Kick-off: corded four-wheel-drive robotic pool cleaner

Our customer is a brand that sells pool equipment online to owners of private pools. Its buyers are tired of vacuuming by hand, and it is tired of paying for returns. It wants a robot that cleans the floor, the walls and the waterline of pools up to 4 m deep, in chlorinated or salt water and full sun. Plan for 30,000 a year.

The robot runs from the brand's existing supply box: 30 V DC, 150 W, through a 7 mm floating cable with plus, minus and data cores. Protection is IP68. Assume air at 55 °C around the electrics.

Targets:
- At most 460 mm wide, 530 mm long and 330 mm high, and 11 kg dry, so that it ships as an ordinary parcel and one person can carry it. It must survive a 0.8 m drop in its carton.
- At least 12 m a minute over the floor.
- At least 14 m³ of water an hour through a filter that stops 0.1 mm grit and holds 4 litres, or 2 kg of wet leaves.
- Emptying the filter takes less than a minute with wet hands. It is the chore that owners complain about most.
- Owners lift the robot out full of water: 180 N on whatever they hold. They also haul it to the edge by the cable: 100 N.
- A child's finger, 8.6 mm across, must not reach anything that spins fast.
- Worn brushes are changed at home. A damaged cable is changed without opening any sealed space.

The factory cost should be near €240, assembled and tested.

We are a plastics moulder with a hand assembly line. We have no plastic welding and no potting, so anything watertight must close and be tested by other means. Metal parts are bought to our drawings.

**Design reasoning**

**Where the water goes**

I start with the water path, because everything else has to fit round it. Dirt must be loosened, lifted, caught and left behind while the water goes on. A bag underneath would be cheap, but the owner would have to turn over a robot of about 10 kg that is still draining. I choose a rigid canister that lifts out from above, under a hinged lid with a press button.

From front to rear I get two brush halves, an intake slot, a duct, the canister and the pump. The slot is 245 x 26.3 mm. At 14 m³/h (0.0039 m³/s) water enters at 0.60 m/s, and the duct narrows to 210 x 21.7 mm, so it leaves at 0.85 m/s. Coarse sand sinks at some 0.15 m/s, so it is carried up. A soft scraper behind the slot ends 3 mm above the floor.

The canister is a wedge, deep in front and shallow behind, and the motors lie under its slope. It holds about 5 litres and has roughly 1,000 cm² of open 60 micron mesh. A cover closes the chassis round it, so that the pump draws through the mesh. A silicone flap keeps the catch in when the pump stops.

The pump's axis rises 25° to the rear, parallel to the ramp of the chassis floor. The propeller is 78 mm across with a pitch of 55 mm. At 2,800 rpm without slip it would move 0.0044 m² x 2.57 m/s, or 41 m³/h. The target is a third of that, which leaves room for the losses in mesh and duct, but only a tank can confirm it.

Water reaches the propeller through 20 slots in the flow guide, each 8.2 mm wide. Four plain openings would be about 50 mm wide, and with the canister out a child's finger would reach the blades. The bars take about a quarter of the opening, so at 14 m³/h the water passes at 1.35 m/s instead of 1.0. Lugs on the motor cover hold the bars' feet, so that a finger can't spread them.

**Two motors for six turning things**

Four wheels and two brush halves must turn. A motor in each wheel adds two gear motors of 375 g, which takes 0.75 of the 1 kg that I have in hand, and two more sealed shafts; the brushes would still need a drive. The cost aim settles it: one brushed gear motor a side, with moulded gears for the rest. Steering comes from running the sides at different speeds.

Each motor gives 1.5 N m at 110 rpm. Its 18-tooth acetal pinion drives 84 teeth moulded inside the rear wheel, and a 68-tooth idler passes the motion to a second pinion in the front wheel. A 14-tooth gear in the front wheel's ring turns the brush. The wheels make 110 x 18/84 = 23.6 rpm; at 205 mm across that is 15 m a minute. The brushes turn six times as fast as the wheels, so they scrub as well as roll.

At the wheel I have 1.5 x 84/18 x 0.9 = 6.3 N m a side. The brush takes an estimated 0.3 x 6 = 1.8 N m, and half of an estimated underwater weight of 10 N takes 0.5 N m. The motors are ample.

The teeth must stand the peak, about 3 N m at the motor. On the pinion's 18 mm radius that is 167 N. If the rear wheel hangs free, all of it crosses the 8 mm wide idler: 167/(8 x 2 x 0.31) = 34 MPa in the pinion's teeth, about half of what acetal yields at. The gears run in pool water, so they get 0.2 mm of backlash for sand.

The rear mesh lies well outboard of the shaft's support. With the motor's own bearing 37 mm inside the shaft bearing and the mesh 37 mm outside it, the load on that bearing is twice the tooth force, about 350 N at peak. An acetal ring of 16.2 mm bore takes it at 3.5 MPa. Wear there is a life test, as is fatigue of the teeth.

The wheels run on flanged plastic bushes on 12 mm axles of 316 stainless, lubricated by water. A wheelbase of 275 mm plus one wheel diameter gives the length of 480 mm.

**Keeping out 4 m of water**

Three separately sealed motors would mean three housings and three underwater leads. I put all three motors and the board in one block of glass-filled polypropylene. Since we can't weld or pot, it closes with 13 screws on a 3 mm O-ring, squeezed by 0.7 mm, and each block is leak-tested. Three shafts leave it, each through two lip seals with grease between them.

At 4 m the pressure is 40 kPa, about 950 N on the block's floor. Ribs 14 mm high keep the stress there near 10 MPa. The cover is a 4 mm plate; taken as a bare strip over 107.5 mm it sees 22 MPa and will bow. I therefore hang the pump motor, its seals and the flow guide on the cover, so that they move together.

Steel is galvanised only inside the dry block. In the water it is stainless. The large outside mouldings are ASA, for the sun, with clear polycarbonate in the window and TPU on the tyres.

At full torque the three motors want 3.6 + 2 x 0.8 = 5.2 A, more than the box gives. The board measures each motor's current and gives the pump only what the wheels leave of 4.9 A. A pressure sensor reads depth through a hose from still water behind the chassis, and the motion sensor sits on the board. There are no encoders, which also serves the cost.

**Pulled by handle and cable**

If the handle were part of the body shell, the whole lift would pass through thin skin. I make it a separate moulding on four towers of the chassis. A pull of 180 N, forward and slightly up, is about 45 N of shear a post, and tipping adds about 130 N of tension to two of the screws, which grip 13 mm deep. Straight up is worse: 180 x 67/23 = 524 N, or 262 N on each front screw. The cable's bend guard has its own two screws into the chassis. From there the cable is clipped under the canister's surround and ends in a screwed plug outside the sealed block. The socket behind it is a watertight bulkhead type, with its own O-ring against the inside of the cover. With a plain socket, pulling the plug would open a 14 mm hole into the block.

**Building and mending it**

Axles are pressed and pinned into the chassis, then the gear plates, brush support and duct go in. The motor block is built on the bench and leak-tested with its socket open, which proves the socket's seal too. It takes the plug of the cable that hangs down through the chassis, is lifted in from below and held by four dowels with screws. The plug's own O-ring is tested on the finished robot, by the insulation of the cable's cores under water. The base plate, pinions, cable guard and tub cover follow, then the canister, then body, handle and lid as one unit. The flow guide, grille, brushes and wheels come last. Nearly every large piece is injection moulded, which 30,000 a year pays for. The brush mats are wrapped round their rollers and snap shut, so the owner changes them by hand.

**The check**

- Size: met, about 412 x 480 x 292 mm.
- Mass: not settled. The estimate is 10 kg against 11, and has to be summed again with the guards and foam.
- Speed: met, 15 m a minute at rated torque; with 3.4 V lost in the cable, 15 x 26.6/30 = 13 m at working torque, against 12.
- Supply: to be tested; the board's limit of 4.9 A leaves only 3 W of the 150.
- Filter: met for volume and mesh; 2 kg of leaves in the canister is to be tested.
- Flow: to be tested.
- Walls and waterline: missed on paper, and to be tested. At 14 m³/h the jet leaves at about 0.85 m/s and thrusts with 3.3 N. Only 1.4 N of that presses the wheels on the wall, and 3.0 N helps the climb, against about 10 N of weight. On paper this falls short unless suction under the body makes up the rest. Less underwater weight is the remedy: more foam, high in the body, must carry about 10 - 3.0 = 7 N, which takes some 0.7 litres. Room for it has to be found, and the tank must show that the wheels still grip the floor and that the robot reaches the waterline, where its nose leaves the water and weighs more.
- Finger: met as drawn for what spins fast. The grille's widest gap is 8.4 mm, and the flow guide's slots, which can be reached with the canister out, are 8.2 mm wide. Whether moulding tolerance and the bars' give use up the grille's last 0.2 mm has to be worked out. Missed for the slow gears: with the canister out, the idlers and their pinions lie open and can crush a finger, so the box must be off. That can't be left to the owner: each idler needs a guard that closes both its meshes and still lets the motor block's bearings past when the block is lifted in from below. Its shape has to be worked out. The rear pinions are also open from below, through the 13 mm between wheel and chassis, and need a shield.
- IP68 at 4 m: to be tested, above all the cover's bow and the drive seals.
- 55 °C inside: to be tested. The heat leaves mostly through air and plastic, and the pump motor has a thermal cut-out. That motor alone loses up to 30 x 3.6 - 85 = 23 W, so the air's rise must be calculated first.
- Chlorine, salt and sun: to be tested. Chlorine ages acetal gears and NBR seals, so their life in it must be shown; the clear polycarbonate needs a UV-stable grade.
- Lift and cable pull: screw loads are modest, at most about 2.4 MPa of shear in the ASA round a handle screw; both to be tested on moulded parts. Owners may also grab the lid or body, and 180 N there is still to be calculated.
- Drop: to be tested. On its side the robot lands on its tyres, which stand about 1.7 mm proud of the hub caps.
- Emptying: to be timed. It takes a button, a lid, a lift and a thumb latch.
- Brushes: no tool is needed, as each mat opens at four pairs of tabs; whether owners can pinch them free is to be tried.
- Cable: met. The motor block stays screwed shut, and its socket keeps it sealed when the plug is pulled; only the contacts must be dry before the new plug goes on. The wheels, brushes, top, tub cover, flow guide, drive pinions and base plate, among others, come off first, so that the block can be lowered out; that is workshop work.
- Cost: not costed. Three brushed motors, one sealed block and moulded gears serve it; the watertight socket costs more than a plain one.

The model that follows doesn't yet have the gear guards or the extra foam. Both hold up its release: without the guards a child could be hurt, and without the foam the robot falls short, on paper, of the walls and waterline that you asked for.

design.py (build123d, millimetres) builds the pieces and their assembly, and ends with product, the parts list, where each made piece names the folder of its shop programs. Its other words: bodies: what moves as one, the first standing still; joins: how the copies of a body hold; joints: a tree, each at 0 in the pose drawn; after: joints that move first; holds_by: the pair that keeps a setting, or hand, or load; stops: copies that meet at the end of a range; couples: gears, screws, belts and cables; rolls: how it runs on the floor; springs: their two ends; cables: drawn only; order: each copy with the way it comes from, and how far; show: about six seconds of the product at work; comes_out: pulls right out; along: threaded on before the wire is fixed; in_place: wound, tied or threaded where it sits; limbs: a latch, tab or flap that bends as part of its piece; yearly: how many are made in a year; spec: the ratings, loads, sizes and flows of such a product; drives: what moves each axis; tools: tool points with their payload. Part 1 of 4:

FILE: design.py
"""Corded four-wheel-drive robotic pool cleaner. x runs to its left, y rearward, z up."""

import math
from functools import cache

from build123d import *


# Axes
WHEEL_R = 102.5
WHEELBASE = 275
WHEEL_IN = 163  # inner face of each wheel
WHEEL_W = 43
FRONT_AXLE = (-WHEELBASE / 2, WHEEL_R)
REAR_AXLE = (WHEELBASE / 2, WHEEL_R)
FRONT_SPOKES, REAR_SPOKES, STRIP_ANGLE = 180, 204, 144
HINGE = (188, 258.5)  # lid hinge
LID_OPENS = 95

# Gear train, module 2 at 20 degrees with room for sand
MODULE, PRESSURE_ANGLE, BACKLASH = 2, 20, 0.2
RING_TEETH, PINION_TEETH, IDLER_TEETH, BRUSH_TEETH = 84, 18, 68, 14
RING_ADDENDUM = 0.6  # modules; stub teeth clear the small brush gear
PINION_DROP, BRUSH_DROP = 28, 46.8  # degrees below the wheel's axle
PINION_CENTRES = MODULE * (RING_TEETH - PINION_TEETH) / 2
BRUSH_CENTRES = MODULE * (RING_TEETH - BRUSH_TEETH) / 2
IDLER_CENTRES = MODULE * (IDLER_TEETH + PINION_TEETH) / 2
DRIVE = (REAR_AXLE[0] - PINION_CENTRES * math.cos(math.radians(PINION_DROP)), WHEEL_R - PINION_CENTRES * math.sin(math.radians(PINION_DROP)))
TRANSFER = (-DRIVE[0], DRIVE[1])
IDLER = (0, DRIVE[1] + math.sqrt(IDLER_CENTRES**2 - DRIVE[0] ** 2))
BRUSH = (FRONT_AXLE[0] - BRUSH_CENTRES * math.cos(math.radians(BRUSH_DROP)), WHEEL_R - BRUSH_CENTRES * math.sin(math.radians(BRUSH_DROP)))
GEAR_IN, PINION_L, PINION_HUB_L, IDLER_W, IDLER_HUB_L, IDLER_GATE_R = 136, 39, 33, 8, 11.4, 12
PINION_WEB, PINION_DISC, PINION_DISC_GAP = 12.8, 40.4, 0.6  # the disc closes the pinion's way through the tub's wall
PIN_D, PIN_BORE = 8, 8.3  # idler pins and brush rod
STUB_D, PINION_BORE, PINION_HUB_R, PINION_PLAY = 12, 12.1, 9.2, 0.25  # the drive's pinion seat; end play on each side of the front pinion

# Thread-forming screws: pilot hole, clearance hole, boss
PILOT, CLEAR, BOSS = 2.8, 3.9, 7.4  # for 3.5
SMALL_PILOT, SMALL_CLEAR, SMALL_BOSS = 2.3, 3.3, 6  # for 2.9
M3_CLEAR, M4_CLEAR = 3.4, 4.5
DRAFT = 0.6
SEAM = 0.3  # gap between covers

# Lid. Rows: y, crown, upper crease x z, lower crease x z, shoulder at x = 125 and at x = 170
LID_WALL = 2.6
LID_ROWS = [
    (204, 288, 70, 282, 91, 265, 262.5, 254),
    (166, 290, 70, 284, 91, 266, 263, 254),
    (72, 292, 72, 285, 91, 267, 262, 250),
    (10, 288, 69, 281, 88, 264, 258.5, 248),
    (-50, 276.5, 65, 271, 83, 257.5, 250.5, 240),
    (-95, 264, 62, 259, 77, 250, 241, 230),
    (-135, 248.5, 59, 244, 71, 240.5, 230.5, 218),
    (-160, 234.5, 57, 230.5, 68, 228.5, 219, 207),
    (-186, 217, 56, 213, 66, 211.5, 203, 192),
]
LID_SHOULDER_X = (125, 170)
LID_PLAN = [(0, -174, 300), (46, -172, 4), (53, -166, 4), (100, -162, 100), (142, -147, 5), (136, -4, 15), (151, 60, 15), (134, 178, 9), (70, 189, 400), (0, 191, 400)]
LID_KNEE, LID_TAIL_LEAN = 265, 42  # above the knee the rear face leans forward
LID_SEAM = [(230, 254), (174, 254, 200), (57, 245, 300), (-8, 245, 200), (-99, 228, 250), (-148, 213, 20), (-270, 213)]  # y, z of the lid's lower edge
LID_GAP = 0.8
WINDOW_PLAN = [(0, -49, 300), (64, -51, 4), (113, -79, 4), (118, 58, 4), (72, 73, 8), (0, 75, 500)]
WINDOW_T, WINDOW_LEDGE, WINDOW_GATE_GAP = 2.2, 6, 0.9
WINDOW_POSTS = [(0, 68, 281), (109, 52, 254), (-109, 52, 254), (107, -66, 239), (-107, -66, 239)]  # x, y, foot
VENT_PITCH, VENT_W, VENT_Y = 8.4, 5.8, (79.5, 93)
VENT_COUNT, SIDE_VENT_COUNT, TAIL_VENT_COUNT = 14, 9, 15
VENT_FRAME, VENT_RECESS = [(60.5, 78.5), (46.5, 94, 2)], 0.8  # the bars lie below the skin
SIDE_VENT = [(75.5, 79), (87, 74), (87, 79), (75.5, 84)]
SIDE_VENT_PITCH = 7.6
TAIL_VENT_PITCH, TAIL_VENT_W, TAIL_VENT_Y = 8, 4.2, (180, 185)
POD_FOOT = [(122, 24, 5), (152, 60, 6), (136, 173, 5), (108, 176, 4)]
POD_TOP = [(125.5, 44, 4.5), (143.5, 64, 8), (131.5, 166, 5), (117.5, 169, 4.5)]
POD_Z, POD_SLOPE, POD_WALL, POD_EDGE_R = (250, 274), 14, 2, 3.5  # the top falls outward
POD_POSTS, POD_PLINTH = [(133, 72, 256), (124, 152, 258)], (0.6, 2.6)  # the step round the foot: width, height
CUP_FLOOR = 2  # under each post of window and pods
HINGE_X, HINGE_LUG_PITCH, HINGE_LUG_T, KNUCKLE_D, HINGE_PIN_D, HINGE_PIN_L = 40, 33, 3, 9, 4, 35
LEAF_T, LEAF_TOP, LEAF_FINGER, LEAF_SCREWS = 4.4, 12.4, 21, [(0, -27), (0, -47)]  # from the hinge
LEAF_RIB_X, LEAF_RIB_Y, LEAF_RIB_T = 10, (98, 137, 182), 1.6  # two ribs carry each leaf's moment into the lid
LID_STOP_Y = (-21, -13)  # from the hinge; 3.5 N m on each stop tips the robot
HOLD_DOWNS, HOLD_DOWN_D, HOLD_DOWN_GAP = [(114, -105), (100, 109)], 8.4, 0.8  # they keep the canister on its seat
FLOAT_W, FLOAT_Y, FLOAT_Z = 96, (79, 135), (254, 278)
FLOAT_POSTS, FLOAT_SEAT = [(20, 107), (-20, 107)], 268

# Lid button: a rocker with a barb
BUTTON_AT, BUTTON_TILT = (-146.5, 242.4), 29
BUTTON_PLAN = [(25, -158.4, 4), (30, -134.8, 4)]
BUTTON_Z, BUTTON_GAP, BUTTON_EDGE_R = (-2, 1.8), 0.6, 1.8
PIVOT, TRUNNION_D, TRUNNION_X = (-144.5, 235.5), 5, 35
BUTTON_ARM_W, BUTTON_ARM_Y, BUTTON_TRAVEL = 18, (-149.4, -146.4), 10
KEEPER_Y, KEEPER_Z, BARB_TOP, BARB_REACH, BARB_HOOK = -150, 208.1, 208, 2.2, 17  # hooked, so that a pull on the lid draws it in
BUTTON_SPRING_AT, BUTTON_SPRING_L, BUTTON_SPRING_FREE, BUTTON_SPRING_D, BUTTON_SPRING_WIRE = (16, -154), 7, 9.5, 6, 0.6
RETAINER_Z, RETAINER_SCREWS = (223.5, 226), [(43, -143), (-43, -143)]
CRADLE_X = (31, 34)

# Body. Rows: y, x at the skirt, then x z of waist line, fender crease and top edge
BODY_WALL = 3
BODY_ROWS = [
    (212, 163, 161.5, 140, 160, 233, 131, 255),
    (189, 165, 163.5, 140, 162, 231, 136, 253),
    (128, 171, 169.5, 140, 168, 221, 146, 249),
    (78, 175, 173.5, 140, 172, 212, 153, 245),
    (56, 169, 167.5, 145, 163, 211, 153, 244),
    (32, 160, 158.5, 140, 150, 215, 146, 244),
    (10, 158.5, 157, 137, 144, 227, 140.5, 244),
    (-6, 158.5, 157, 137, 150, 234, 139, 244),
    (-50, 158.5, 157, 137, 151, 231, 141, 239),
    (-100, 158, 156.5, 137, 151, 222, 143, 229),
    (-148, 157, 155.5, 137, 151, 208, 145, 215),
    (-246, 156, 154.5, 137, 150.5, 200, 146, 207),
]
SKIRT_Z, CHEEK_Z = 58, 90  # lower edge between the wheels, and at the brush
SILL, SILL_PLAN = [(140, 40), (170.5, 40), (169.5, 72, 4), (140, 112)], [(140, -47), (172, -30), (172, 16), (140, 29)]
NOSE = [(-241, 70), (-240, 105), (-237.5, 138), (-230, 166), (-216, 190), (-196, 207), (-170, 219), (-130, 234)]  # y, z on the middle plane
NOSE_SWEEP = [(0, 0), (40, 1.3), (80, 5.5), (115, 12), (140, 20), (155, 29), (166, 39)]  # x, set-back
TAIL_Y, TAIL_KNEE = 203, 231
TAIL_PLAN = [(185, -300, 0), (185, 180, 0), (130, TAIL_Y, 120)]
TAIL_TOP_Z, TAIL_TOP_PLAN = 266, [(185, -300, 0), (185, 156, 0), (80, 191, 120)]
TAIL_EDGE = [(125, 184, 20), (150, 208, 6), (190, 208)]  # x, z of the lower edge at the rear
ARCH_R = 107
GUARD_R, GUARD_X, GUARD_EDGE_R = 93, (146, 160.5), 5  # round guard behind each front wheel
BRUSH_ARCH = [(144, 60), (141, 141, 30)]
HATCH_X, HATCH_Y = 128, (-134.5, 125)  # opening under the lid
EMBOSS = [(-16, 196, 1), (-75, 191, 1), (-45, 161, 1), (-24, 171, 20)]
EMBOSS_LINE, EMBOSS_H = [(-21, 187), (-60, 179), (-59, 177.5), (-21.5, 185.5)], 0.6
BODY_SCREWS = [(FRONT_AXLE[0] - 40, 132), (FRONT_AXLE[0] + 40, 132)]  # behind the front wheels
BODY_SCREW_SEAT = 160.5
GATE_POST = (0, 164)

# Handle
HANDLE_PLAN = [(108, -250), (118, -226), (138, -186, 60), (144, -149), (120, -124)]
TROUGH = [(90, 174, 14), (100, 230)]  # x, z
TROUGH_BACK = [(-181, 165), (-178.5, 199, 5), (-171, 202, 4), (-168, 235)]  # y, z
GRIP_SLOT, GRIP_SLOT_Z = [(0, -213, 400), (84, -209, 9), (84, -184.5, 6)], 154
TROUGH_EDGE_R, GRIP_EDGE_R = 3, 2.5
HANDLE_X, HANDLE_POSTS_Y, HANDLE_PILOTS, HANDLE_SEAT = 132, (-169, -146), (17.5, 20), 190
BRACE_ENDS, BRACE_T = [(88, -204), (88, -182)], 2.2  # a brace runs from each post into the trough's wall
BLANK_PLAN = [(102, -187, 3), (96, -221, 3), (120, -214, 5), (134, -182, 3)]
LENS_AT, LENS_TILT, LENS_PLAN = (-205, 185), 52, [(108, 20, 2), (101, -22, 2), (119, -17, 4), (129, 21, 2)]
TRIM_PLAN = [(114, -165), (106, -198), (94, -235), (112, -233), (132, -192), (138, -159)]
LENS_TOP, LENS_FALL, LENS_WALL, LENS_RECESS = 7.6, 11, 1.5, 0.8
INLAY_T, TRIM_RIBS, TRIM_PITCH, TRIM_GROOVE = 1.2, 7, 2.8, 1.6
TRIM_LOW_AT, TRIM_LOW_RIBS, TRIM_LOW_W, TRIM_LOW_LEAN = (105, 144.5), 8, 8.5, 8  # x, z of the first groove below the lens
SLEEVE_AT, SLEEVE_TILT, SLEEVE_L, SLEEVE_D = (-64, -162, 167), 35, 38, 14  # the floating cable leaves the trough forward and upward, over the grip
SLEEVE_EARS, SLEEVE_SEAT, SLEEVE_EAR_T = [(-14, -5), (14, -5)], -3, 4  # from the sleeve's root

# Wheels, from the inner face outward
RIM_R, RIM_FLANGE_R, RIM_FLANGE_T, RIM_L, WHEEL_WALL = 96, 99, 2, 38, 3
WEB_Z, HUB_Z, HUB_D = 14, (6, 26), 20
RIM_BEAD, TYRE_GROOVE = 1, 0.5  # the bead bites into a groove that strips off its core
AXLE_D, BUSH_D, BUSH_L, BUSH_FLANGE = 12, 14, 9, (20, 1)
TYRE_LIP_R, TREAD_DEPTH, TREAD_REPEATS = 90, 2, 12
TYRE_GRIP, RIM_KEY = 0.5, (1.2, 6)  # the tyre's bore is so much under the rim's radius; keys drive it (height, width)
TYRE_SIDE = [(100.3, 0, 4), (102.5, 12, 60)]  # radius, distance from the side
TREAD_NOTCHES = [(0, 3.2, 12), (7.5, 3.2, 12), (18.5, 6.5, 15.5)]  # angle, width, length
SPOKES, FACE_R, FACE_T, FACE_Z, FACE_RECESS_Z, FACE_RIB_Z = 5, 89.7, 2.4, 37, 33, 39
FACE_RECESS = [(-14, -79.5, 2), (20, -81, 70), (46, -65, 10), (38, -30, 8), (13, -16, 2), (1, -26, 5)]
FACE_RIB = [(-12, -74, 0.8), (13, -75, 70), (39, -58, 9), (33.5, -32, 6), (12, -19.5, 1), (2, -29, 2)]
FACE_POCKET = [(-4.5, -70, 2.5), (13, -71.5, 66), (36, -56.5, 7), (31, -34, 4), (13, -23.5, 1), (7.5, -31, 2)]
FACE_RIB_CORE = [(-7.6, -68), (-5.8, -68), (4.6, -34), (2.8, -34)]
FACE_SCREW_R, FACE_SCREW_ANGLE = 35, 39  # under the spokes
CAP_D, CAP_HOLE, CAP_TOP = 31, 25, 41
CAP_FINGER_W, CAP_FINGER_T, CAP_ROOT_R, CAP_BARB, CAP_RAMP = 6, 0.9, 0.3, 0.4, 25

# Brush
BRUSH_X, BRUSH_L = 9, 126
BLADES, BLADE_R, BLADE_T, MAT_R = 26, 51.9, (2.6, 1.2), 38.5
# The blades reach 0.4 past the tyres as moulded; fitting adds 0.9 to the mat and 0.5 to the tyre, so they wipe the floor by 0.8
BLADE_DRAFT, MAT_GRIP, MAT_GAP = 0.25, 1, 2.4
MAT_TABS, MAT_TAB_L, MAT_TAB_T, MAT_BARB = (17, 46, 78, 107), 16, 2.2, 0.7  # on both ends of the mat
ROLLER_R, ROLLER_WALL, ROLLER_FLANGE, HEX_AF = 36, 2.4, (38, 2), 13
BRUSH_JOURNAL_D, BRUSH_GEAR_X = 16, (118, 136, 164, 175)  # hexagon, journal, teeth
ROD_END = 167.2
STRIP = [(36.9, -2.4), (38.5, -1.7), (38.5, -3.1), (39.7, -3.1), (39.7, 3.1), (38.5, 3.1), (38.5, 1.7), (36.9, 2.4)]  # keyed by a dovetail
SUPPORT_R, SUPPORT_W, SUPPORT_T, SUPPORT_TOP = 43, 13, 3, 62

# Chassis and base
CHASSIS_WALL, CHASSIS_X, FLOOR_Z, RAMP_Y, RAMP = 3.1, 150, 22, 42, 25
BULKHEAD = [(-187, 168), (-152, 118, 60), (-127.2, 86, 40), (-126.5, FLOOR_Z)]
CHASSIS_TAIL_Y, CHASSIS_TAIL_TOP, BELLY_Y, BELLY_X = 184, 227.4, 60.5, 129
CHASSIS_TOP = [(-240, CHEEK_Z - 0.5), (-203, CHEEK_Z - 0.5), (-190, 158), (-130, 158), (-50, 136), (24, 136), (52, 180), (98, 214.5), (210, 226.5)]
CHEEK = [(-229.5, CHEEK_Z - 0.5), (-226, 58, 60), (-209, 27, 12), (-170, FLOOR_Z, 60)]
FLOOR_HATCH_X, FLOOR_HATCH_Y, SHAFT_SLOT = 134, (-50, 176), STUB_D + 2
AXLE_COLLAR, AXLE_GRIP, AXLE_KNURL = (18, 2), 15, 5
AXLE_PIN_Z, AXLE_PIN_D, AXLE_PIN_L, AXLE_GROOVE = -7.5, 3, 18, (9.7, 3.2)  # the pin lies across a groove, so the axle goes in at any angle
AXLE_PIN_Y = (AXLE_GROOVE[0] + AXLE_PIN_D) / 2 + 0.1
END_THREAD, END_DRILL, END_THREAD_L = 5, 4.2, 10.5
AXLE_JOURNAL = HUB_Z[1] - HUB_Z[0] + 2 * BUSH_FLANGE[1] + 0.8
PINION_JOURNAL, PINION_PIN_X = PINION_HUB_L + 2 * PINION_PLAY, GEAR_IN - PINION_PLAY - AXLE_COLLAR[1]
AXLE_BOSS_END = WHEEL_IN + HUB_Z[0] - BUSH_FLANGE[1] - 0.4 - AXLE_COLLAR[1]
BASE_T, BASE_X, BASE_FRONT, BASE_TAIL_Y = 2.8, 148, -64, 196
BASE_SCREWS = [(x, y) for x in (-141, 141) for y in (-48, 28)]
BASE_TAIL_SCREWS = [(-120, 120), (0, 120), (120, 120)]  # x, z
GEAR_PLATE_X, GEAR_PLATE_SPACER, GEAR_PLATE_RIB, STUB_PIN_X = (132.2, 135), (106, 27), 8, 123
INTAKE_W, INTAKE_Y, INTAKE_Z = 245, (-118, -91.7), 14
DUCT_TOP_W, DUCT_TOP_Y, DUCT_TOP_Z, DUCT_WALL = 210, (-115, -93.3), 180, 2.4
DUCT_SCREWS = [(-135, -107), (135, -107)]
DUCT_FLANGE, DUCT_FLANGE_T = (141, -126, -80.2), 3.8
DRAIN_SLOTS, DRAIN_PITCH, DRAIN_W, DRAIN_Y = 7, 12, 4, (3, 41)
DRAIN_SCREWS, DRAIN_FLAP = [(-24, -5), (24, -5)], (88, -3.8, 51)  # width, and both edges from its screws
SCRAPER = [(-88, FLOOR_Z), (-88, FLOOR_Z - 2.6), (-86, FLOOR_Z - 2.6), (-86, FLOOR_Z - 1.6), (-80, FLOOR_Z - 1.6), (-73, 3), (-72, 3.4), (-78, FLOOR_Z)]

# Tub cover: it shuts the chassis, so that the pump draws through the canister. Rows: y, knee x z, half width of the deck
TUB_ROWS = [(-140, 148, 176, 143), (-130, 148, 176, 143), (-50, 147.6, 177, 142), (24, 147.5, 177, 139.5), (52, 150, 196, 146), (98, 153.2, 217.6, 152.9), (188, 153.2, 228, 152.9)]
TUB_WALL, TUB_DECK, TUB_LIP, TUB_FRONT, TUB_FRONT_Z = 2.4, -15.2, 3.5, -136.5, 158  # the deck is measured from the canister's rim
TUB_MOUTH, TUB_COLLAR_T = (119.6, -129, 117.6), 2
TUB_RIBS_Y, TUB_VENTS, TUB_VENT_D = (-75, 66), [(-40, 177), (40, 177)], 4
TUB_SCREWS = [(x, -140.3, TUB_FRONT_Z) for x in (-40, 40)] + [(x, 187.6, CHASSIS_TAIL_TOP) for x in (-75, 75)]
TUB_EAR_T, TUB_GATE_Y, POCKET_DRAINS = 3.2, 140, [(-70, -141), (70, -141)]
CABLE_D, CABLE_X, CABLE_FORKS_Y, CABLE_NOTCH = 7, -129, (-60, 5, 85), (-130.5, -117.5, 8.2)

# Rear rollers and outlet
BRACKET_X, BRACKET_SCREWS_Z, BRACKET_SEAT_Y = 102, (208, 223), TAIL_Y + 0.8
REAR_ROLLER, REAR_ROLLER_D, REAR_ROLLER_W = (222, 192), 24, 6
GRILLE_Z, GRILLE_D, GRILLE_Y, GRILLE_SPOKES, GRILLE_RINGS = 180, 104, TAIL_Y + 2, 16, (30.5, 40.7)  # a child's finger of 8.6 doesn't pass

# Canister, 5 litres
CANISTER_WALL, CANISTER_X, CANISTER_LEAN = 2.2, 116, 0.7
CANISTER_FLANGE = (124.5, -132, 121)
CANISTER_SIDE = [(-80, 25.4), (-14, 25.4), (5, 138), (116, 204), (117, 260), (-128.5, 260), (-127.5, DUCT_TOP_Z), (-90.5, DUCT_TOP_Z)]
CANISTER_RIM, CANISTER_TILT, COLLAR_L, GUIDE_RIB_Y = (-5, 221), 7.5, 8, -24
MESH_T, MESH_W, MESH_LAP, MESH_R = 0.3, 220, 4, 2
MESH_H = {"Front mesh": 136, "Floor mesh": 56, "Rear mesh": 104, "Slope mesh": 120}
MESH_BAYS = [(-106, -58), (-52, -3), (3, 52), (58, 106)]
SIDE_MESH = [(-76, 30), (-18, 30), (1, 141), (111, 206), (111, 228), (-86, 202)]
FLAP_T, FLAP_BAR_T, FLAP_SCREWS = 1.5, 2, [(x, -121.2) for x in (-80, 0, 80)]
COVER_T, COVER_DOME, COVER_HINGE, COVER_OPENS = 2, 5, (124, 7), 105  # the hinge is measured along and above the rim
COVER_LUG_T, COVER_KNUCKLE_W, COVER_PIN_D, COVER_PIN_L = 7.5, 5, 4, 14
COVER_RIB_T, COVER_RIB_L = 3, 130  # a rib carries each knuckle's moment into the cover
LATCH_W, LATCH_TOP, LATCH_WINDOW, LATCH_BITE, LATCH_TRAVEL = 30, 236, (16.6, 216.5, 223), 1.6, 8  # a tongue on the canister, which a thumb bends forward
CARRY_X, CARRY_Y, CARRY_H, CARRY_W = 62, -28, 30, 20

# Motor block: z along the pump shaft from the housing's rim, y downward
PUMP_TILT = RAMP
DRIVE_IN_BLOCK = (50, -62)
BLOCK_WALL, BLOCK_X, BLOCK_Y, BLOCK_DEPTH, BLOCK_R = 3.5, 113, (-34, 71.5), 94, 5
BLOCK_FLANGE, BLOCK_FLANGE_T, BLOCK_COVER_T = 13.5, 4.2, 4
CORD_D, CORD_GROOVE, CORD_OFFSET = 3, (3.9, 2.3), 3.4
BLOCK_SCREWS = [(x, BLOCK_Y[0] - 9.5) for x in (-100, -60, -21, 21, 60, 100)] + [(x, BLOCK_Y[1] + 9.5) for x in (-100, -50, 0, 50, 100)] + [(x * (BLOCK_X + 9.5), 18) for x in (-1, 1)]
BLOCK_MOUNTS, MOUNT_D, MOUNT_X, MOUNT_WEB = [(58, -25), (-12, -36)], 13.8, (118, 128.5, 153), 3  # y, z of the dowels that set the block in the chassis's walls; their tip, web and flange
FLOOR_RIBS_X, FLOOR_RIB_H = (14, 42, 80), 14  # against the water's pressure
BLOCK_GATE = (0, 18)
SEAL_W, DRIVE_SEAL, PUMP_SEAL = 7, (16, 24, 26), (8, 20, 22)  # DIN 3760: shaft, inner seal, outer seal; the room between them is packed with grease
SEAL_LEAD = (0.4, 1.1)  # at the mouth of each seat
DRIVE_SEAL_X, BEARING_L, BEARING_D = 114.8, 6.8, 27
BEARING_SPIGOT, BEARING_FLANGE_T, BEARING_SCREW_R = 2.4, 1.8, 21.5
GEAR_MOTOR_X, GEAR_MOTOR_D, GEARBOX_L, CAN_L, MOTOR_SHAFT_L = 95, 36, 33, 55, 16
GEARBOX_PILOT, GEARBOX_PCD, MOTOR_SHAFT_D, SHAFT_FLAT = (20, 2), 28, 8, 3
GEAR_MOTOR_TAGS, PUMP_TAGS = 7, 6  # each terminal from the middle
OUTPUT_X, SET_SCREW_X, SET_SCREW_L, CROSS_PIN_X, CROSS_PIN_D, CROSS_PIN_L = (99, GEAR_IN, GEAR_IN + PINION_HUB_L), 106, 5, 139.5, 3, 18
OUTPUT_NECK = (14.5, 10.5, 13.3)  # the set screw's hole passes under the lips without touching them; a cone of 15 degrees leads them on
STEEL_T, CARRIER_Z, CARRIER_Y, CARRIER_SCREWS = 2, -85, (14, 68), [(side * x, 22) for side in (-1, 1) for x in FLOOR_RIBS_X[1:]]
CARRIER_PEGS, CARRIER_PEG_D, CARRIER_PEG_SLOT = [(side * FLOOR_RIBS_X[2], 56) for side in (-1, 1)], 4, 1.4  # a hole and a slot set the motors in line with their seals
PUMP_MOTOR_D, PUMP_MOTOR_L, PUMP_PILOT_D, PUMP_PILOT_L, PUMP_PCD = 60, 85, 22, 5, 38
PILOT_RIBS, PILOT_RIB_D, PILOT_CRUSH = 6, 1.6, 0.05  # crush ribs centre the pilot whatever the ring has shrunk to
PROPELLER_SEAT_D, PROPELLER_FLAT = 7, 2.8  # under the lips' bore
PUMP_PLATE, PUMP_PLATE_R, PUMP_PLATE_Z, PUMP_PLATE_SCREWS = (92, 56), 5, -3.5, [(x, y) for x in (-39, 39) for y in (-20, 20)]
PROPELLER_D, PROPELLER_Z, PROPELLER_HUB_D, PROPELLER_BLADES, PROPELLER_PITCH = 78, (26, 44), 22, 3, 55
GUIDE_BORE, GUIDE_WALL, GUIDE_VANES = PROPELLER_D + 2, 2.4, 7
GUIDE_SLOT_W, GUIDE_SLOTS = 8.2, [turn + way * a for turn in (0, 180) for way in (-1, 1) for a in (11, 27, 43, 59, 75)]  # a child's finger of 8.6 doesn't pass; the pump plate's bosses stand in the slots at 27 degrees
BOARD_SIZE, BOARD_AT, BOARD_T = (60, 96), (79.5, 19, -5), 1.6
BOARD_HOLES = [(x, y) for x in (-25, 25) for y in (-43, 43)]
BOARD_PLUGS = {"supply": (-21, -31), "pump": (-21, 2), "left drive": (23, -28), "right drive": (23, -8), "sensor": (23, 30)}
PLUG_AT, PLUG_BORE, PLUG_W, PLUG_SCREW_PITCH, PLUG_RING = (-76, 10), 14, 26, 34, (16, 3)
SOCKET_Z, SOCKET_D, SOCKET_SCREW_PITCH, PLUG_NOSE = (-14, -8, 5.9), 16, 30, (10, 7, 4)  # the socket's back, seat and mouth; the plug's nose across, long, and to its key flat
SOCKET_HEAD, SOCKET_RING = (21.2, 3.5), (15, 2)  # the ring in the socket's head seals the cover's hole from inside
SENSOR_AT, SENSOR_D, SENSOR_L, SENSOR_RING, SENSOR_HEAD, SENSOR_BARB = (20, 56), 10, 14, (12, 2.5), 6, (3.4, 9)
HOSE_D, HOSE_BORE, HOSE_KNEE, HOSE_R = 5, 3, 34, 20  # it leads the sensor out of the pump's suction, to still water behind the chassis
DESICCANT_AT, DESICCANT, DESICCANT_SCREW = (-80, 52), (19.4, 15.5), (-66.7, 52)


# ---------------------------------------------------------------- shapes that the pieces share

SIDE = Plane.YZ  # outlines in y, z; offsets are x
REAR = Plane(origin=(0, 0, 0), x_dir=(1, 0, 0), z_dir=(0, -1, 0))  # outlines in x, z; offsets are -y
UP, DOWN = (0, 0, 1), (0, 0, -1)


def tan(degrees):
    return math.tan(math.radians(degrees))


def polar(r, degrees):
    return r * math.cos(math.radians(degrees)), r * math.sin(math.radians(degrees))


def bearing_to(a, b):
    return math.degrees(math.atan2(b[1] - a[1], b[0] - a[0]))


def both(half):
    """A whole outline from its half with u >= 0."""
    return half + [(-p[0], *p[1:]) for p in reversed(half) if p[0]]


def flipped(points):
    return [(-p[0], *p[1:]) for p in points]


def rectangle(u0, u1, v0, v1, r=0):
    return [(u0, v0, r), (u1, v0, r), (u1, v1, r), (u0, v1, r)]


def corners(points):
    """Each corner with the one before and after it, and its radius."""
    spots = [Vector(p[0], p[1]) for p in points]
    return [(spots[k - 1], spots[k], spots[(k + 1) % len(spots)], p[2] if len(p) > 2 else 0) for k, p in enumerate(points)]


def inset(points, distance):
    """The outline moved inward, with its radii."""
    sense = math.copysign(1, sum(a.cross(b).Z for a, b, _, _ in corners(points)))
    out = []
    for a, b, c, r in corners(points):
        d0, d1 = (b - a).normalized(), (c - b).normalized()
        spot = b + Vector(-d0.Y - d1.Y, d0.X + d1.X) * (sense * distance / (1 + d0.dot(d1)))
        out.append((spot.X, spot.Y, r and max(r - math.copysign(1, d0.cross(d1).Z) * sense * distance, 0.4)))
    return out


def outline(points, plane=Plane.XY):
    """A closed wire through corners (u, v) or (u, v, radius)."""
    edges, ends = [], []
    for a, b, c, r in corners(points):
        d0, d1 = (b - a).normalized(), (c - b).normalized()
        half = math.acos(max(-1, min(1, d0.dot(d1)))) / 2
        reach = min(r * math.tan(half), 0.48 * (b - a).length, 0.48 * (c - b).length)
        ends.append((b - d0 * reach, b + d1 * reach, b + (d1 - d0).normalized() * reach * math.tan(half / 2) if reach > 1e-6 else None))
    for (start, end, middle), (following, _, _) in zip(ends, ends[1:] + ends[:1]):
        if middle is not None:
            edges.append(Edge.make_three_point_arc(*(plane.from_local_coords(p) for p in (start, middle, end))))
        edges.append(Edge.make_line(plane.from_local_coords(end), plane.from_local_coords(following)))
    return Wire(edges)


def stack(levels, plane=Plane.XY):
    """A solid with straight flanks through outlines at heights: [(height, outline), ...]."""
    return Solid.make_loft([outline(points, plane.offset(h)) for h, points in levels], ruled=True)


def prism(points, start, end, plane=Plane.XY, draft=0):
    """An outline drawn from start to end; with draft it narrows toward the end."""
    if draft:
        return stack([(start, inset(points, 0)), (end, inset(points, abs(end - start) * tan(draft)))], plane)
    return Solid.extrude(Face(outline(points, plane.offset(start))), plane.z_dir * (end - start))


def block(x0, x1, y0, y1, z0, z1):
    return prism(rectangle(x0, x1, y0, y1), z0, z1)


def peg(at, way, d, length, draft=0):
    """A round pin, boss or hole; with draft it narrows along its way."""
    plane = Plane(origin=at, z_dir=way)
    return Solid.make_cone(d / 2, d / 2 - length * tan(draft), length, plane) if draft else Solid.make_cylinder(d / 2, length, plane)


def pilot(at, way, d, length):
    """A cored hole for a thread-forming screw, d across where the thread grips."""
    return peg(at, way, d + 0.1, length, DRAFT)


def waisted(d, start, waist, end):
    """A cored bore along z that widens both ways from d."""
    return turned([(0, start), (d / 2 + (waist - start) * tan(DRAFT), start), (d / 2, waist), (d / 2 + (end - waist) * tan(DRAFT), end), (0, end)])


def rib(x0, x1, y0, y1, root, tip):
    """A block with draft from its root to its tip."""
    return prism(rectangle(x0, x1, y0, y1), root, tip, draft=DRAFT)


def fin(profile, thickness, root, way=1):
    """An upright rib in the x, z plane, which thins away from the height of its root."""
    reach = max(way * (p[1] - root) for p in profile) + 0.1
    back = max(way * (root - p[1]) for p in profile) + 0.1
    wedge = both([(thickness / 2 + back * tan(DRAFT), root - way * back), (thickness / 2 - reach * tan(DRAFT), root + way * reach)])
    return one(prism(profile, -thickness, thickness, REAR) & prism(wedge, -300, 300, SIDE))


def turned(profile, place=Location()):
    """A profile of (radius, z) corners revolved about z."""
    return Solid.revolve(Face(outline(profile, REAR)), 360, Axis.Z).moved(place)


def around(shape, count, start=0):
    return [shape.rotate(Axis.Z, start + 360 * k / count) for k in range(count)]


def pair(*shapes):
    """The shapes on the left, and their mirror images on the right."""
    return [*shapes, *(s.mirror(Plane.YZ) for s in shapes)]


def one(shapes):
    """The result of a boolean as one shape."""
    return Part(shapes.solids()) if len(shapes.solids()) > 1 else shapes.solids()[0]


def between(rows, at):
    """The row at a place, on curves that pass through the rows and never overshoot them."""
    rows = sorted(rows)
    rates = [[(v - u) / (b[0] - a[0]) for u, v in zip(a, b)] for a, b in zip(rows, rows[1:])]
    slopes = [rates[0], *([2 * p * q / (p + q) if p * q > 0 else 0 for p, q in zip(a, b)] for a, b in zip(rates, rates[1:])), rates[-1]]
    k = min(max(sum(r[0] <= at for r in rows) - 1, 0), len(rows) - 2)
    h = rows[k + 1][0] - rows[k][0]
    t = (at - rows[k][0]) / h
    return [(1 + 2 * t) * (1 - t) ** 2 * a + t * (1 - t) ** 2 * h * p + t * t * (3 - 2 * t) * b + t * t * (t - 1) * h * q for a, b, p, q in zip(rows[k], rows[k + 1], slopes[k], slopes[k + 1])]


def stations(rows, count):
    """Rows at even steps, each with the rate at which its columns change."""
    first, last = rows[0][0], rows[-1][0]
    places = [first + (last - first) * k / (count - 1) for k in range(count)]
    return [(between(rows, s), [(b - a) / 8 for a, b in zip(between(rows, s - 4), between(rows, s + 4))]) for s in places]


def gear_outline(count, z, tip, root, thinned, less):
    """An involute spur gear with a tooth on +x, made smaller all round by less."""
    pitch = MODULE * count / 2
    base = pitch * math.cos(math.radians(PRESSURE_ANGLE))
    involute = lambda r: math.tan(math.acos(base / r)) - math.acos(base / r)
    half = lambda r: math.degrees(math.pi / 2 / count - thinned / 2 / pitch - less / base + involute(pitch) - involute(max(r, base)))
    low, high = pitch - root * MODULE - less, pitch + tip * MODULE - less
    foot = max(low, base)
    edges = []
    for k in range(count):
        spot = lambda r, way, k=k: (*polar(r, 360 * k / count + way * half(r)), z)
        flank = [foot, (foot + high) / 2, high]
        edges += [Edge.make_line(spot(low, -1), spot(foot, -1))] if foot > low else []
        edges += [Edge.make_three_point_arc(*(spot(r, -1) for r in flank)), Edge.make_line(spot(high, -1), spot(high, 1)), Edge.make_three_point_arc(*(spot(r, 1) for r in flank[::-1]))]
        edges += [Edge.make_line(spot(foot, 1), spot(low, 1))] if foot > low else []
        edges.append(Edge.make_line(spot(low, 1), spot(low, -1, k + 1)))
    return Wire(edges)


def teeth(count, levels, full, tip=1.0, root=1.25, thinned=BACKLASH / 2):
    """A gear through heights, drafted away from the one where it is full size; tip and root in modules."""
    return Solid.make_loft([gear_outline(count, z, tip, root, thinned, abs(z - full) * tan(DRAFT)) for z in levels], ruled=True)


def tilted(at, degrees):
    """The plane through (y, z) that rises toward the rear."""
    return Plane(origin=(0, *at), x_dir=(1, 0, 0), z_dir=(0, *polar(1, 90 + degrees)))


BUTTON = tilted(BUTTON_AT, BUTTON_TILT)
LENS = tilted(LENS_AT, LENS_TILT)
RIM = tilted(CANISTER_RIM, CANISTER_TILT)
BLOCK = tilted(DRIVE, PUMP_TILT - 90)
BLOCK = Plane(origin=BLOCK.from_local_coords((0, -DRIVE_IN_BLOCK[0], -DRIVE_IN_BLOCK[1])), x_dir=(1, 0, 0), z_dir=BLOCK.z_dir)
SLEEVE_WAY = Vector(0, *polar(1, 180 - SLEEVE_TILT))


# ---------------------------------------------------------------- the skin; depth is measured inward from the outside


@cache
def under_lid(depth=0):
    """All that lies under the lid's crown, facets and shoulders."""
    sections = []
    for (y, crown, x1, z1, x2, z2, z3, z4), rate in stations(LID_ROWS, 14):
        drop, shift = depth * math.hypot(1, rate[1]), depth * math.tan(math.atan2(z1 - z2, x2 - x1) / 2)
        half = [(x1 - shift, z1), (x2 - shift, z2), (LID_SHOULDER_X[0], z3), (LID_SHOULDER_X[1], z4), (LID_SHOULDER_X[1], 170)]
        left, right = ([Vector(s * x, y, z - drop) for x, z in half] for s in (1, -1))
        edges = [Edge.make_three_point_arc(right[0], (0, y, crown - drop), left[0]), Edge.make_line(left[4], right[4])]
        for p in (left, right):
            edges += [Edge.make_line(p[0], p[1]), Edge.make_three_point_arc(*p[1:4]), Edge.make_line(p[3], p[4])]
        sections.append(Wire(edges))
    return Solid.make_loft(sections)


@cache
def lid_skin(depth=0):
    plan, rise = both(LID_PLAN), 300 - LID_KNEE
    lean = [(x, y - rise * tan(LID_TAIL_LEAN) * (y > 100), r) for x, y, r in inset(plan, depth + 1.5)]
    sides = stack([(195, inset(plan, depth - 1)), (LID_KNEE - depth * 0.4, inset(plan, depth + 0.8)), (300 - depth * 0.4, lean)])
    return one(under_lid(depth) & sides)


@cache
def below_seam(drop=0):
    """All that lies under the lid's lower edge."""
    return prism([(y, z - drop, *r) for y, z, *r in LID_SEAM] + [(LID_SEAM[-1][0], -20), (LID_SEAM[0][0], -20)], -230, 230, SIDE)


@cache
def hull(depth=0):
    """The flanks of the body with their fenders, drawn on above the top edge."""
    sections = []
    for (y, x0, x1, z1, x2, z2, x3, z3), rate in stations(BODY_ROWS, 52):
        half = [(x0, 40, 0), (x1, z1, 150), (x2, z2, 6), (x3, z3, 2), (x3 - 3, z3 + 40, 0)]
        moved = inset(both(half), depth)[:5]
        lean = [math.hypot(1, rate[k]) for k in (1, 2, 4, 6, 6)]
        sections.append(outline(both([(p[0] + (q[0] - p[0]) * k, q[1], q[2]) for p, q, k in zip(half, moved, lean)]), REAR.offset(-y)))
    return Solid.make_loft(sections)


@cache
def behind_nose(depth=0):
    """All that lies behind the swept-back front."""
    curve = Edge.make_spline([(0, y, z) for y, z in NOSE])
    spots = [(curve.position_at(k / 9), curve.tangent_at(k / 9)) for k in range(10)]
    sections = []
    for (x, back), (_, rate) in stations([(-x, b) for x, b in NOSE_SWEEP[:0:-1]] + NOSE_SWEEP, 19):
        points = [p + Vector(x, back, 0) + Vector(0, t.Z, -t.Y) * depth * math.hypot(1, rate * t.Z) for p, t in spots]
        rest = [points[-1], Vector(x, -60, 300), Vector(x, -20, 300), Vector(x, -20, 30), Vector(x, points[0].Y - 1, 30), points[0]]
        sections.append(Wire([Edge.make_spline(points, parameters=list(range(10))), *(Edge.make_line(a, b) for a, b in zip(rest, rest[1:]))]))
    return Solid.make_loft(sections)


@cache
def guard(depth=0):
    """The round guard behind the left front wheel."""
    y, z = FRONT_AXLE
    r, lean = GUARD_R - depth, 1.5
    a, b = polar(r, lean)
    foot = a + (z + b - 45) * tan(lean)
    spots = [Vector(130, y + u, v) for u, v in ((a, z + b), (0, z + r), (-a, z + b), (-foot, 45), (foot, 45))]
    side = Face(Wire([Edge.make_three_point_arc(*spots[:3]), *(Edge.make_line(spots[k], spots[(k + 1) % 5]) for k in (2, 3, 4))]))
    x0, x1 = GUARD_X[0] + depth, GUARD_X[1] - depth
    slab = prism([(x0 - 0.5, 40), (x1 + 0.6, 40), (x1 - 0.9, 200), (x0 + 1, 200)], 0, 260, REAR)
    disc = one(Solid.extrude(side, (40, 0, 0)) & slab)
    return disc.fillet(GUARD_EDGE_R - depth, [e for e in disc.edges() if e.bounding_box().size.X < 2 and e.bounding_box().max.Z > 46])


def sill(depth=0):
    """The step between the wheels on the left."""
    return one(prism(inset(SILL, depth), -60, 60, REAR) & prism(inset(SILL_PLAN, depth), 35, 115, draft=1))


@cache
def body_skin(depth=0):
    plan = inset(both(TAIL_PLAN), depth)
    back = lambda by: [(x, y - by * (y > 0), r) for x, y, r in plan]
    tail = stack([(30, back(-160 * tan(DRAFT))), (TAIL_KNEE - depth / 4, back((TAIL_KNEE - 190) * tan(DRAFT))), (TAIL_TOP_Z - depth / 4, inset(both(TAIL_TOP_PLAN), depth))])
    front = block(-165, 165, -260, -70, 35, 295).cut(behind_nose(depth))
    shape = one(one(hull(depth) & tail).cut(front) & below_seam(LID_GAP + depth))
    return one(shape.fuse(*pair(guard(depth), sill(depth))))


def body_cutaways(grow=0):
    """What lies below the body's lower edge: skirt, wheel arches, brush arch, tail and outlet."""
    y, z = REAR_AXLE
    r = ARCH_R + grow
    edge = [(-270, 0), (-270, CHEEK_Z), (-166, CHEEK_Z), (-160, 124, 18), (-114, 124, 18), (-110, 98, 4), (-56, 98, 14), (-52, SKIRT_Z, 3), (y - ARCH_R - 5, SKIRT_Z, 3)]
    edge += [(y - ARCH_R + 2, z + ARCH_R, ARCH_R - 1), (y + 130, z + ARCH_R - 1.5), (y + 130, 0)]
    flanks = one(prism(inset(edge, -grow), 130, 200, SIDE) & prism([(140.5, -10), (140.5, 192), (142.5, 215), (210, 215), (210, -10)], -280, 280, REAR))
    tail = prism(inset(both([(190, 0)] + TAIL_EDGE[::-1]), -grow), -230, -176, REAR)
    outlet = prism(both([(GRILLE_D / 2 + 1.5 + grow, GRILLE_Z - 70), (GRILLE_D / 2 + 1 + grow, GRILLE_Z)]), -230, -176, REAR)
    return [*pair(flanks), block(-141, 141, -270, 230, 0, 60), prism(inset(both(BRUSH_ARCH), -grow), 196, 270, REAR), tail, outlet, peg((0, 176, GRILLE_Z), (0, 1, 0), GRILLE_D + 2 + 2 * grow, 50)]


def hatch():
    """The opening for the canister, with the notch for the lid's barb."""
    return prism(both([(BUTTON_ARM_W / 2 + 4, KEEPER_Y, 2), (BUTTON_ARM_W / 2 + 4, HATCH_Y[0], 2), (HATCH_X, HATCH_Y[0], 4), (HATCH_X, HATCH_Y[1], 4)]), 200, 270)


def trough(grow=0):
    """The recess for the fingers behind the grip."""
    across = prism(inset(both(TROUGH), -grow), 150, 270, REAR)
    along = prism(inset(TROUGH_BACK + [(-265, 235), (-265, 165)], -grow), -120, 120, SIDE)
    return one(across & along)


def grip_slot(grow=0, foot=140):
    return prism(inset(both(GRIP_SLOT), -grow), TROUGH[0][1] + 8, foot, draft=DRAFT)


def inlay(plan, outer, inner, draft=0):
    """A layer of the nose within a plan."""
    return one(one(prism(plan, BRUSH_ARCH[1][1] + 1, 225, draft=draft) & behind_nose(outer)).cut(behind_nose(inner)))


# ---------------------------------------------------------------- lid


HINGE_W, LEAF_W = HINGE_LUG_PITCH + HINGE_LUG_T, HINGE_LUG_PITCH - HINGE_LUG_T - 0.6


def lid_posts():
    return WINDOW_POSTS + POD_POSTS + flipped(POD_POSTS)


def leaf_screws():
    return [(x + dx, HINGE[0] + dy) for x in (-HINGE_X, HINGE_X) for dx, dy in LEAF_SCREWS]


def hinge_lugs():
    return [s * HINGE_X + t * HINGE_LUG_PITCH / 2 for s in (-1, 1) for t in (-1, 1)]


def hinge_notches(grow=0):
    half, top = HINGE_W / 2 + 0.9 + grow, HINGE[1] + KNUCKLE_D / 2 + 0.8 + grow
    return pair(prism(both([(half + 1, 245), (half, top)]), -200, 1 + grow - TAIL_VENT_Y[1], REAR).translate((HINGE_X, 0, 0)))


def window_opening():
    """The opening inside the window's ledge, which widens at each post."""
    return one(prism(inset(both(WINDOW_PLAN), WINDOW_LEDGE), 225, 300).cut(*[peg((x, y, 220), UP, 13, 90) for x, y, _ in WINDOW_POSTS]))


def button_opening():
    return prism(inset(both(BUTTON_PLAN), -BUTTON_GAP), 215, 260)


def vent_frames():
    """The plans of the recesses round the middle vents and those on each facet."""
    run = (SIDE_VENT_COUNT - 1) * SIDE_VENT_PITCH
    side = inset([(x, y + run * (k > 1), 0.4) for k, (x, y) in enumerate(SIDE_VENT)], -0.7)
    return [both(VENT_FRAME), side, flipped(side)]


def leaf_ribs():
    """On the left: the leaf's pad lies on them, and they run on over the float."""
    (front, step, back), pad, t = LEAF_RIB_Y, HINGE[1] + LEAF_TOP, LEAF_RIB_T
    profile = [(front, 295), (front, FLOAT_Z[1] + 7), (front + 20, FLOAT_Z[1] + 0.5), (step - 1, FLOAT_Z[1] + 0.5), (step, pad), (HINGE[0] - 18, pad), (back, pad + 6), (back, 295)]
    ribs = [fin(profile, t, 288, -1).rotate(Axis.Z, 90).translate((HINGE_X + way * LEAF_RIB_X, 0, 0)) for way in (-1, 1)]
    return ribs + [rib(HINGE_X - LEAF_RIB_X, HINGE_X + LEAF_RIB_X, HINGE[0] + dy - t / 2 - 0.1, HINGE[0] + dy + t / 2 + 0.1, 295, pad + 1) for _, dy in LEAF_SCREWS]

def make_lid():
    ledge = prism(inset(both(WINDOW_PLAN), -LID_WALL), 225, 300).cut(under_lid(WINDOW_T + LID_WALL))
    leaf_top = HINGE[1] + LEAF_TOP
    (y, z), r = PIVOT, TRUNNION_D / 2 + 0.2
    slot = rectangle(y - r, y + r, 200, z + r, 1.5)
    cradle = rib(CRADLE_X[0] - 0.1, CRADLE_X[1] + 0.1, y - 5.5, y + 5.5, 250, z - 5).cut(prism(slot, 0, 50, SIDE))
    fittings = [peg((x, y, z - CUP_FLOOR), UP, SMALL_BOSS + 4.4, 16, -DRAFT) for x, y, z in lid_posts()]  # cups for the posts of window and pods
    fittings += [peg((x, y, leaf_top), UP, BOSS - 0.4, 22, -DRAFT) for x, y in leaf_screws()]
    fittings += pair(*leaf_ribs())
    fittings += [peg((x, y, FLOAT_SEAT), UP, BOSS - 0.4, 26, -DRAFT) for x, y in FLOAT_POSTS]
    fittings += [prism(rectangle(x - 0.7, x + 0.7, y - 18, y + 26), 295, FLOAT_Z[1], draft=DRAFT) for x, y in FLOAT_POSTS]  # the float presses up on these
    fittings += [peg((x, y, RETAINER_Z[1]), UP, BOSS - 0.4, 22, -DRAFT) for x, y in RETAINER_SCREWS] + pair(cradle)
    room = one(lid_skin(LID_WALL).cut(ledge).cut(*fittings))
    vents = []
    for k in range(VENT_COUNT):
        x = (k - (VENT_COUNT - 1) / 2) * VENT_PITCH
        back = lambda u: VENT_Y[1] - max(abs(u) - 46, 0) * 0.95
        vents.append(prism([(x - VENT_W / 2, VENT_Y[0]), (x + VENT_W / 2, VENT_Y[0]), (x + VENT_W / 2, back(x + VENT_W / 2)), (x - VENT_W / 2, back(x - VENT_W / 2))], 275, 300))
    vents += pair(*[prism([(x, y + k * SIDE_VENT_PITCH) for x, y in SIDE_VENT], 258, 300) for k in range(SIDE_VENT_COUNT)])
    for k in range(TAIL_VENT_COUNT):
        x = (k - TAIL_VENT_COUNT // 2) * TAIL_VENT_PITCH
        vents.append(block(x - TAIL_VENT_W / 2, x + TAIL_VENT_W / 2, TAIL_VENT_Y[0], TAIL_VENT_Y[1], 262, 290))
    tubes = [peg((x, y, rim_z(y)), UP, HOLD_DOWN_D, 45, -DRAFT).cut(peg((x, y, rim_z(y)), UP, HOLD_DOWN_D - 2.4, 45, DRAFT)) for x, y in HOLD_DOWNS]
    with BuildPart() as lid:
        add(lid_skin())
        add([room, below_seam()], mode=Mode.SUBTRACT)
        add(prism(both(WINDOW_PLAN), 225, 300).cut(under_lid(WINDOW_T + 0.05)), mode=Mode.SUBTRACT)  # the window's seat
        add([prism(plan, 258, 300).cut(under_lid(VENT_RECESS)) for plan in vent_frames()], mode=Mode.SUBTRACT)
        add([window_opening(), button_opening(), *vents, *hinge_notches()], mode=Mode.SUBTRACT)
        add([turned([(0, -3), (SMALL_CLEAR / 2, -3), (SMALL_CLEAR / 2, 0), (SMALL_BOSS / 2 + 0.2, 0), (SMALL_BOSS / 2 + 0.4, 16), (0, 16)], Pos(p)) for p in lid_posts()], mode=Mode.SUBTRACT)
        add([pilot((x, y, leaf_top), UP, PILOT, 14) for x, y in leaf_screws()], mode=Mode.SUBTRACT)
        add([pilot((x, y, FLOAT_SEAT), UP, PILOT, 20) for x, y in FLOAT_POSTS], mode=Mode.SUBTRACT)
        add([pilot((x, y, RETAINER_Z[1]), UP, PILOT, 12.5) for x, y in RETAINER_SCREWS], mode=Mode.SUBTRACT)
        add(pair(*[one(one(tube & rim_layer(COVER_T + HOLD_DOWN_GAP, 60)) & under_lid(LID_WALL / 2)) for tube in tubes]))
    return lid.part


def make_window():
    posts = [peg(p, UP, SMALL_BOSS - 0.2, 14, -DRAFT) for p in WINDOW_POSTS]
    with BuildPart() as window:
        add(prism(inset(both(WINDOW_PLAN), SEAM), 230, 300))
        add(under_lid(), mode=Mode.INTERSECT)
        add(under_lid(WINDOW_T).cut(*posts), mode=Mode.SUBTRACT)
        add([pilot(p, UP, SMALL_PILOT, 8.2) for p in WINDOW_POSTS], mode=Mode.SUBTRACT)
        add(block(-40, 40, WINDOW_PLAN[-1][1] - WINDOW_GATE_GAP, 90, 280, 300), mode=Mode.SUBTRACT)  # a flat keeps the gate's scar off the lid
    return window.part


def pod_skin(depth=0):
    x = POD_TOP[0][0]
    top = Plane(origin=(x, 0, POD_Z[1] - depth), x_dir=(1, 0, -tan(POD_SLOPE)), z_dir=(tan(POD_SLOPE), 0, 1))
    crown = outline([(u - x, v, r) for u, v, r in inset(POD_TOP, depth * 0.8)], top)
    return Solid.make_loft([outline(inset(POD_FOOT, depth * 1.3), Plane.XY.offset(POD_Z[0] - depth)), crown], ruled=True)


def make_left_pod():
    posts = [peg(p, UP, SMALL_BOSS - 0.2, 20, -DRAFT) for p in POD_POSTS]
    with BuildPart() as pod:
        add(pod_skin())
        fillet(pod.faces().sort_by(Axis.Z)[-1].edges(), POD_EDGE_R)
        add(pod_skin(-POD_PLINTH[0]) & under_lid(-POD_PLINTH[1]))
        add([pod_skin(POD_WALL).cut(*posts), under_lid(-0.1).cut(*posts)], mode=Mode.SUBTRACT)
        add([pilot(p, UP, SMALL_PILOT, 12.5) for p in POD_POSTS], mode=Mode.SUBTRACT)
    return pod.part


def make_right_pod():
    with BuildPart() as pod:
        add(make_left_pod())
        mirror(about=Plane.YZ, mode=Mode.REPLACE)
    return pod.part


def under_button(height):
    """All that lies under a plane parallel to the button's face."""
    return prism(rectangle(-60, 60, -60, 60), height, -60, BUTTON)


def button_arm():
    """The barb's top rises toward its tip, and its underside is a ramp."""
    (front, back), tip = BUTTON_ARM_Y, KEEPER_Y - BARB_REACH
    return [(front - 36 * tan(DRAFT), BARB_TOP + 36), (front, BARB_TOP - (front - tip) * tan(BARB_HOOK)), (tip, BARB_TOP), (tip, BARB_TOP - 0.8), (front + 0.8, BARB_TOP - 7), (back - 0.6, BARB_TOP - 7), (back, BARB_TOP), (back + 36 * tan(DRAFT), BARB_TOP + 36)]


def spring_cross(span, root, tip, t=1.2):
    x, y = BUTTON_SPRING_AT
    return [rib(x - u, x + u, y - v, y + v, root, tip) for u, v in ((span / 2, t / 2), (t / 2, span / 2))]


SPRING_TOP, SPRING_BORE = RETAINER_Z[1] + BUTTON_SPRING_L, BUTTON_SPRING_D - 2 * BUTTON_SPRING_WIRE


def make_button():
    y, z = PIVOT
    plan = both(BUTTON_PLAN)
    whole = prism(plan, z - 4, 260, draft=DRAFT)
    ears = whole.cut(prism(inset(plan, 3.2), z - 4.5, 261, draft=DRAFT)) & rib(-40, 40, y - 4, y + 4, 244, z - 3.5)
    arm = prism(button_arm(), -20, 20, SIDE) & rib(-BUTTON_ARM_W / 2, BUTTON_ARM_W / 2, -160, -140, 245, 200)
    below = [*ears.solids(), arm, *spring_cross(BUTTON_SPRING_D + 1, 240, SPRING_TOP, 1.5)]
    with BuildPart() as button:
        add(one(whole & under_button(BUTTON_Z[1])).cut(under_button(BUTTON_Z[0])))
        fillet(button.faces().sort_by(Axis(BUTTON.origin, BUTTON.z_dir))[-1].edges(), BUTTON_EDGE_R)
        add([one(part & under_button(-1)) for part in below])
        add(pair(peg((BUTTON_PLAN[0][0] + 1.7, y, z), (1, 0, 0), TRUNNION_D, TRUNNION_X - BUTTON_PLAN[0][0] - 1.7)))
        add(spring_cross(SPRING_BORE - 0.6, SPRING_TOP, SPRING_TOP - 2))
    return button.part


def make_button_retainer():
    (z0, z1), (y, z), r = RETAINER_Z, PIVOT, TRUNNION_D / 2
    stop = y + (BUTTON_ARM_Y[1] + (z0 - BARB_TOP) * tan(DRAFT) - y) / math.cos(math.radians(BUTTON_TRAVEL)) + (z - z0) * tan(BUTTON_TRAVEL)  # the pressed arm meets this edge
    with BuildPart() as retainer:
        add(prism(both([(10, stop, 1), (10, -158, 2), (22, -158, 2), (28, -148, 2), (48, -148, 4), (48, -135, 4)]), z0, z1))
        add(pair(block(*CRADLE_X, y - r, y + r, z1, z - r - 0.2)))  # these close the lid's cradles
        add(pair(rib(TRUNNION_X + 0.2, TRUNNION_X + 2.3, y - r, y + r, z1, z + 1)))  # end stops for the trunnions
        add(rib(-6, 6, -138.5, -136, z1, 250) & under_button(BUTTON_Z[0]))  # the button rests on this
        add(spring_cross(SPRING_BORE - 0.6, z1, z1 + 2))
        add([peg((u, v, z0), UP, CLEAR, 3) for u, v in RETAINER_SCREWS], mode=Mode.SUBTRACT)
    return retainer.part


def make_button_spring():
    with BuildPart() as spring:
        with BuildSketch():
            Circle(BUTTON_SPRING_D / 2)
            Circle(BUTTON_SPRING_D / 2 - BUTTON_SPRING_WIRE, mode=Mode.SUBTRACT)
        extrude(amount=BUTTON_SPRING_L)
    return spring.part


def make_hinge_leaf():
    """A crank: its pad is screwed to the lid, and its finger meets the body's stop when the lid is open."""
    r, t, top, end = KNUCKLE_D / 2, LEAF_T / 2, LEAF_TOP, LEAF_SCREWS[1][1] - 4.5
    crank = [(-t + 0.2, -LEAF_FINGER, 1), (t - 0.4, -LEAF_FINGER, 1), (t, -0.5), (1.3 - top, top, 4), (end, top), (end, top - LEAF_T), (LEAF_T - top - r, top - LEAF_T, 1), (-r, 0), (-t, -2.7)]
    with BuildPart() as leaf:
        Cylinder(KNUCKLE_D / 2, LEAF_W, rotation=(0, 90, 0))
        add(prism(crank, -LEAF_W / 2, LEAF_W / 2, SIDE) & prism(both([(LEAF_W / 2 - 0.3, -25), (LEAF_W / 2, 0), (LEAF_W / 2 - 0.15, top)]), -60, 60, REAR))
        Cylinder(HINGE_PIN_D / 2 - 0.03, LEAF_W, rotation=(0, 90, 0), mode=Mode.SUBTRACT)
        with Locations(*LEAF_SCREWS):
            Hole(CLEAR / 2)
    return leaf.part


def make_float():
    with BuildPart() as foam:
        add(prism(rectangle(-FLOAT_W / 2, FLOAT_W / 2, *FLOAT_Y, 6), FLOAT_Z[1], FLOAT_Z[0], draft=2))
        fillet(foam.faces().sort_by(Axis.Z)[0].edges(), 3)
        for x, y in FLOAT_POSTS:
            add([peg((x, y, FLOAT_Z[1]), DOWN, BOSS + 0.1, 12), peg((x, y, FLOAT_SEAT), DOWN, 13, 16, -2)], mode=Mode.SUBTRACT)
    return foam.part


# ---------------------------------------------------------------- body and handle


def bracket_screws():
    return [(x, z) for x in (-BRACKET_X, BRACKET_X) for z in BRACKET_SCREWS_Z]


def body_screw_holes():
    return [peg((GUARD_X[0] + 8, y, z), (1, 0, 0), CLEAR, 60) for y, z in BODY_SCREWS]


def bracket_screw_holes():
    return [peg((x, TAIL_Y - 6, z), (0, 1, 0), CLEAR, 60) for x, z in bracket_screws()]


def finger_slot():
    half = (HINGE_LUG_PITCH - HINGE_LUG_T) / 2 - 0.1
    return block(HINGE_X - half, HINGE_X + half, HINGE[0] + LID_STOP_Y[0] - 1, HINGE[0] + LEAF_T / 2 + 0.5, HINGE[1] - 12, HINGE[1])


def emboss():
    """The raised arrowhead on the left flank."""
    return one(one(prism(EMBOSS, 140, 170, SIDE).cut(prism(EMBOSS_LINE, 130, 180, SIDE)) & hull(-EMBOSS_H)).cut(hull(1)))
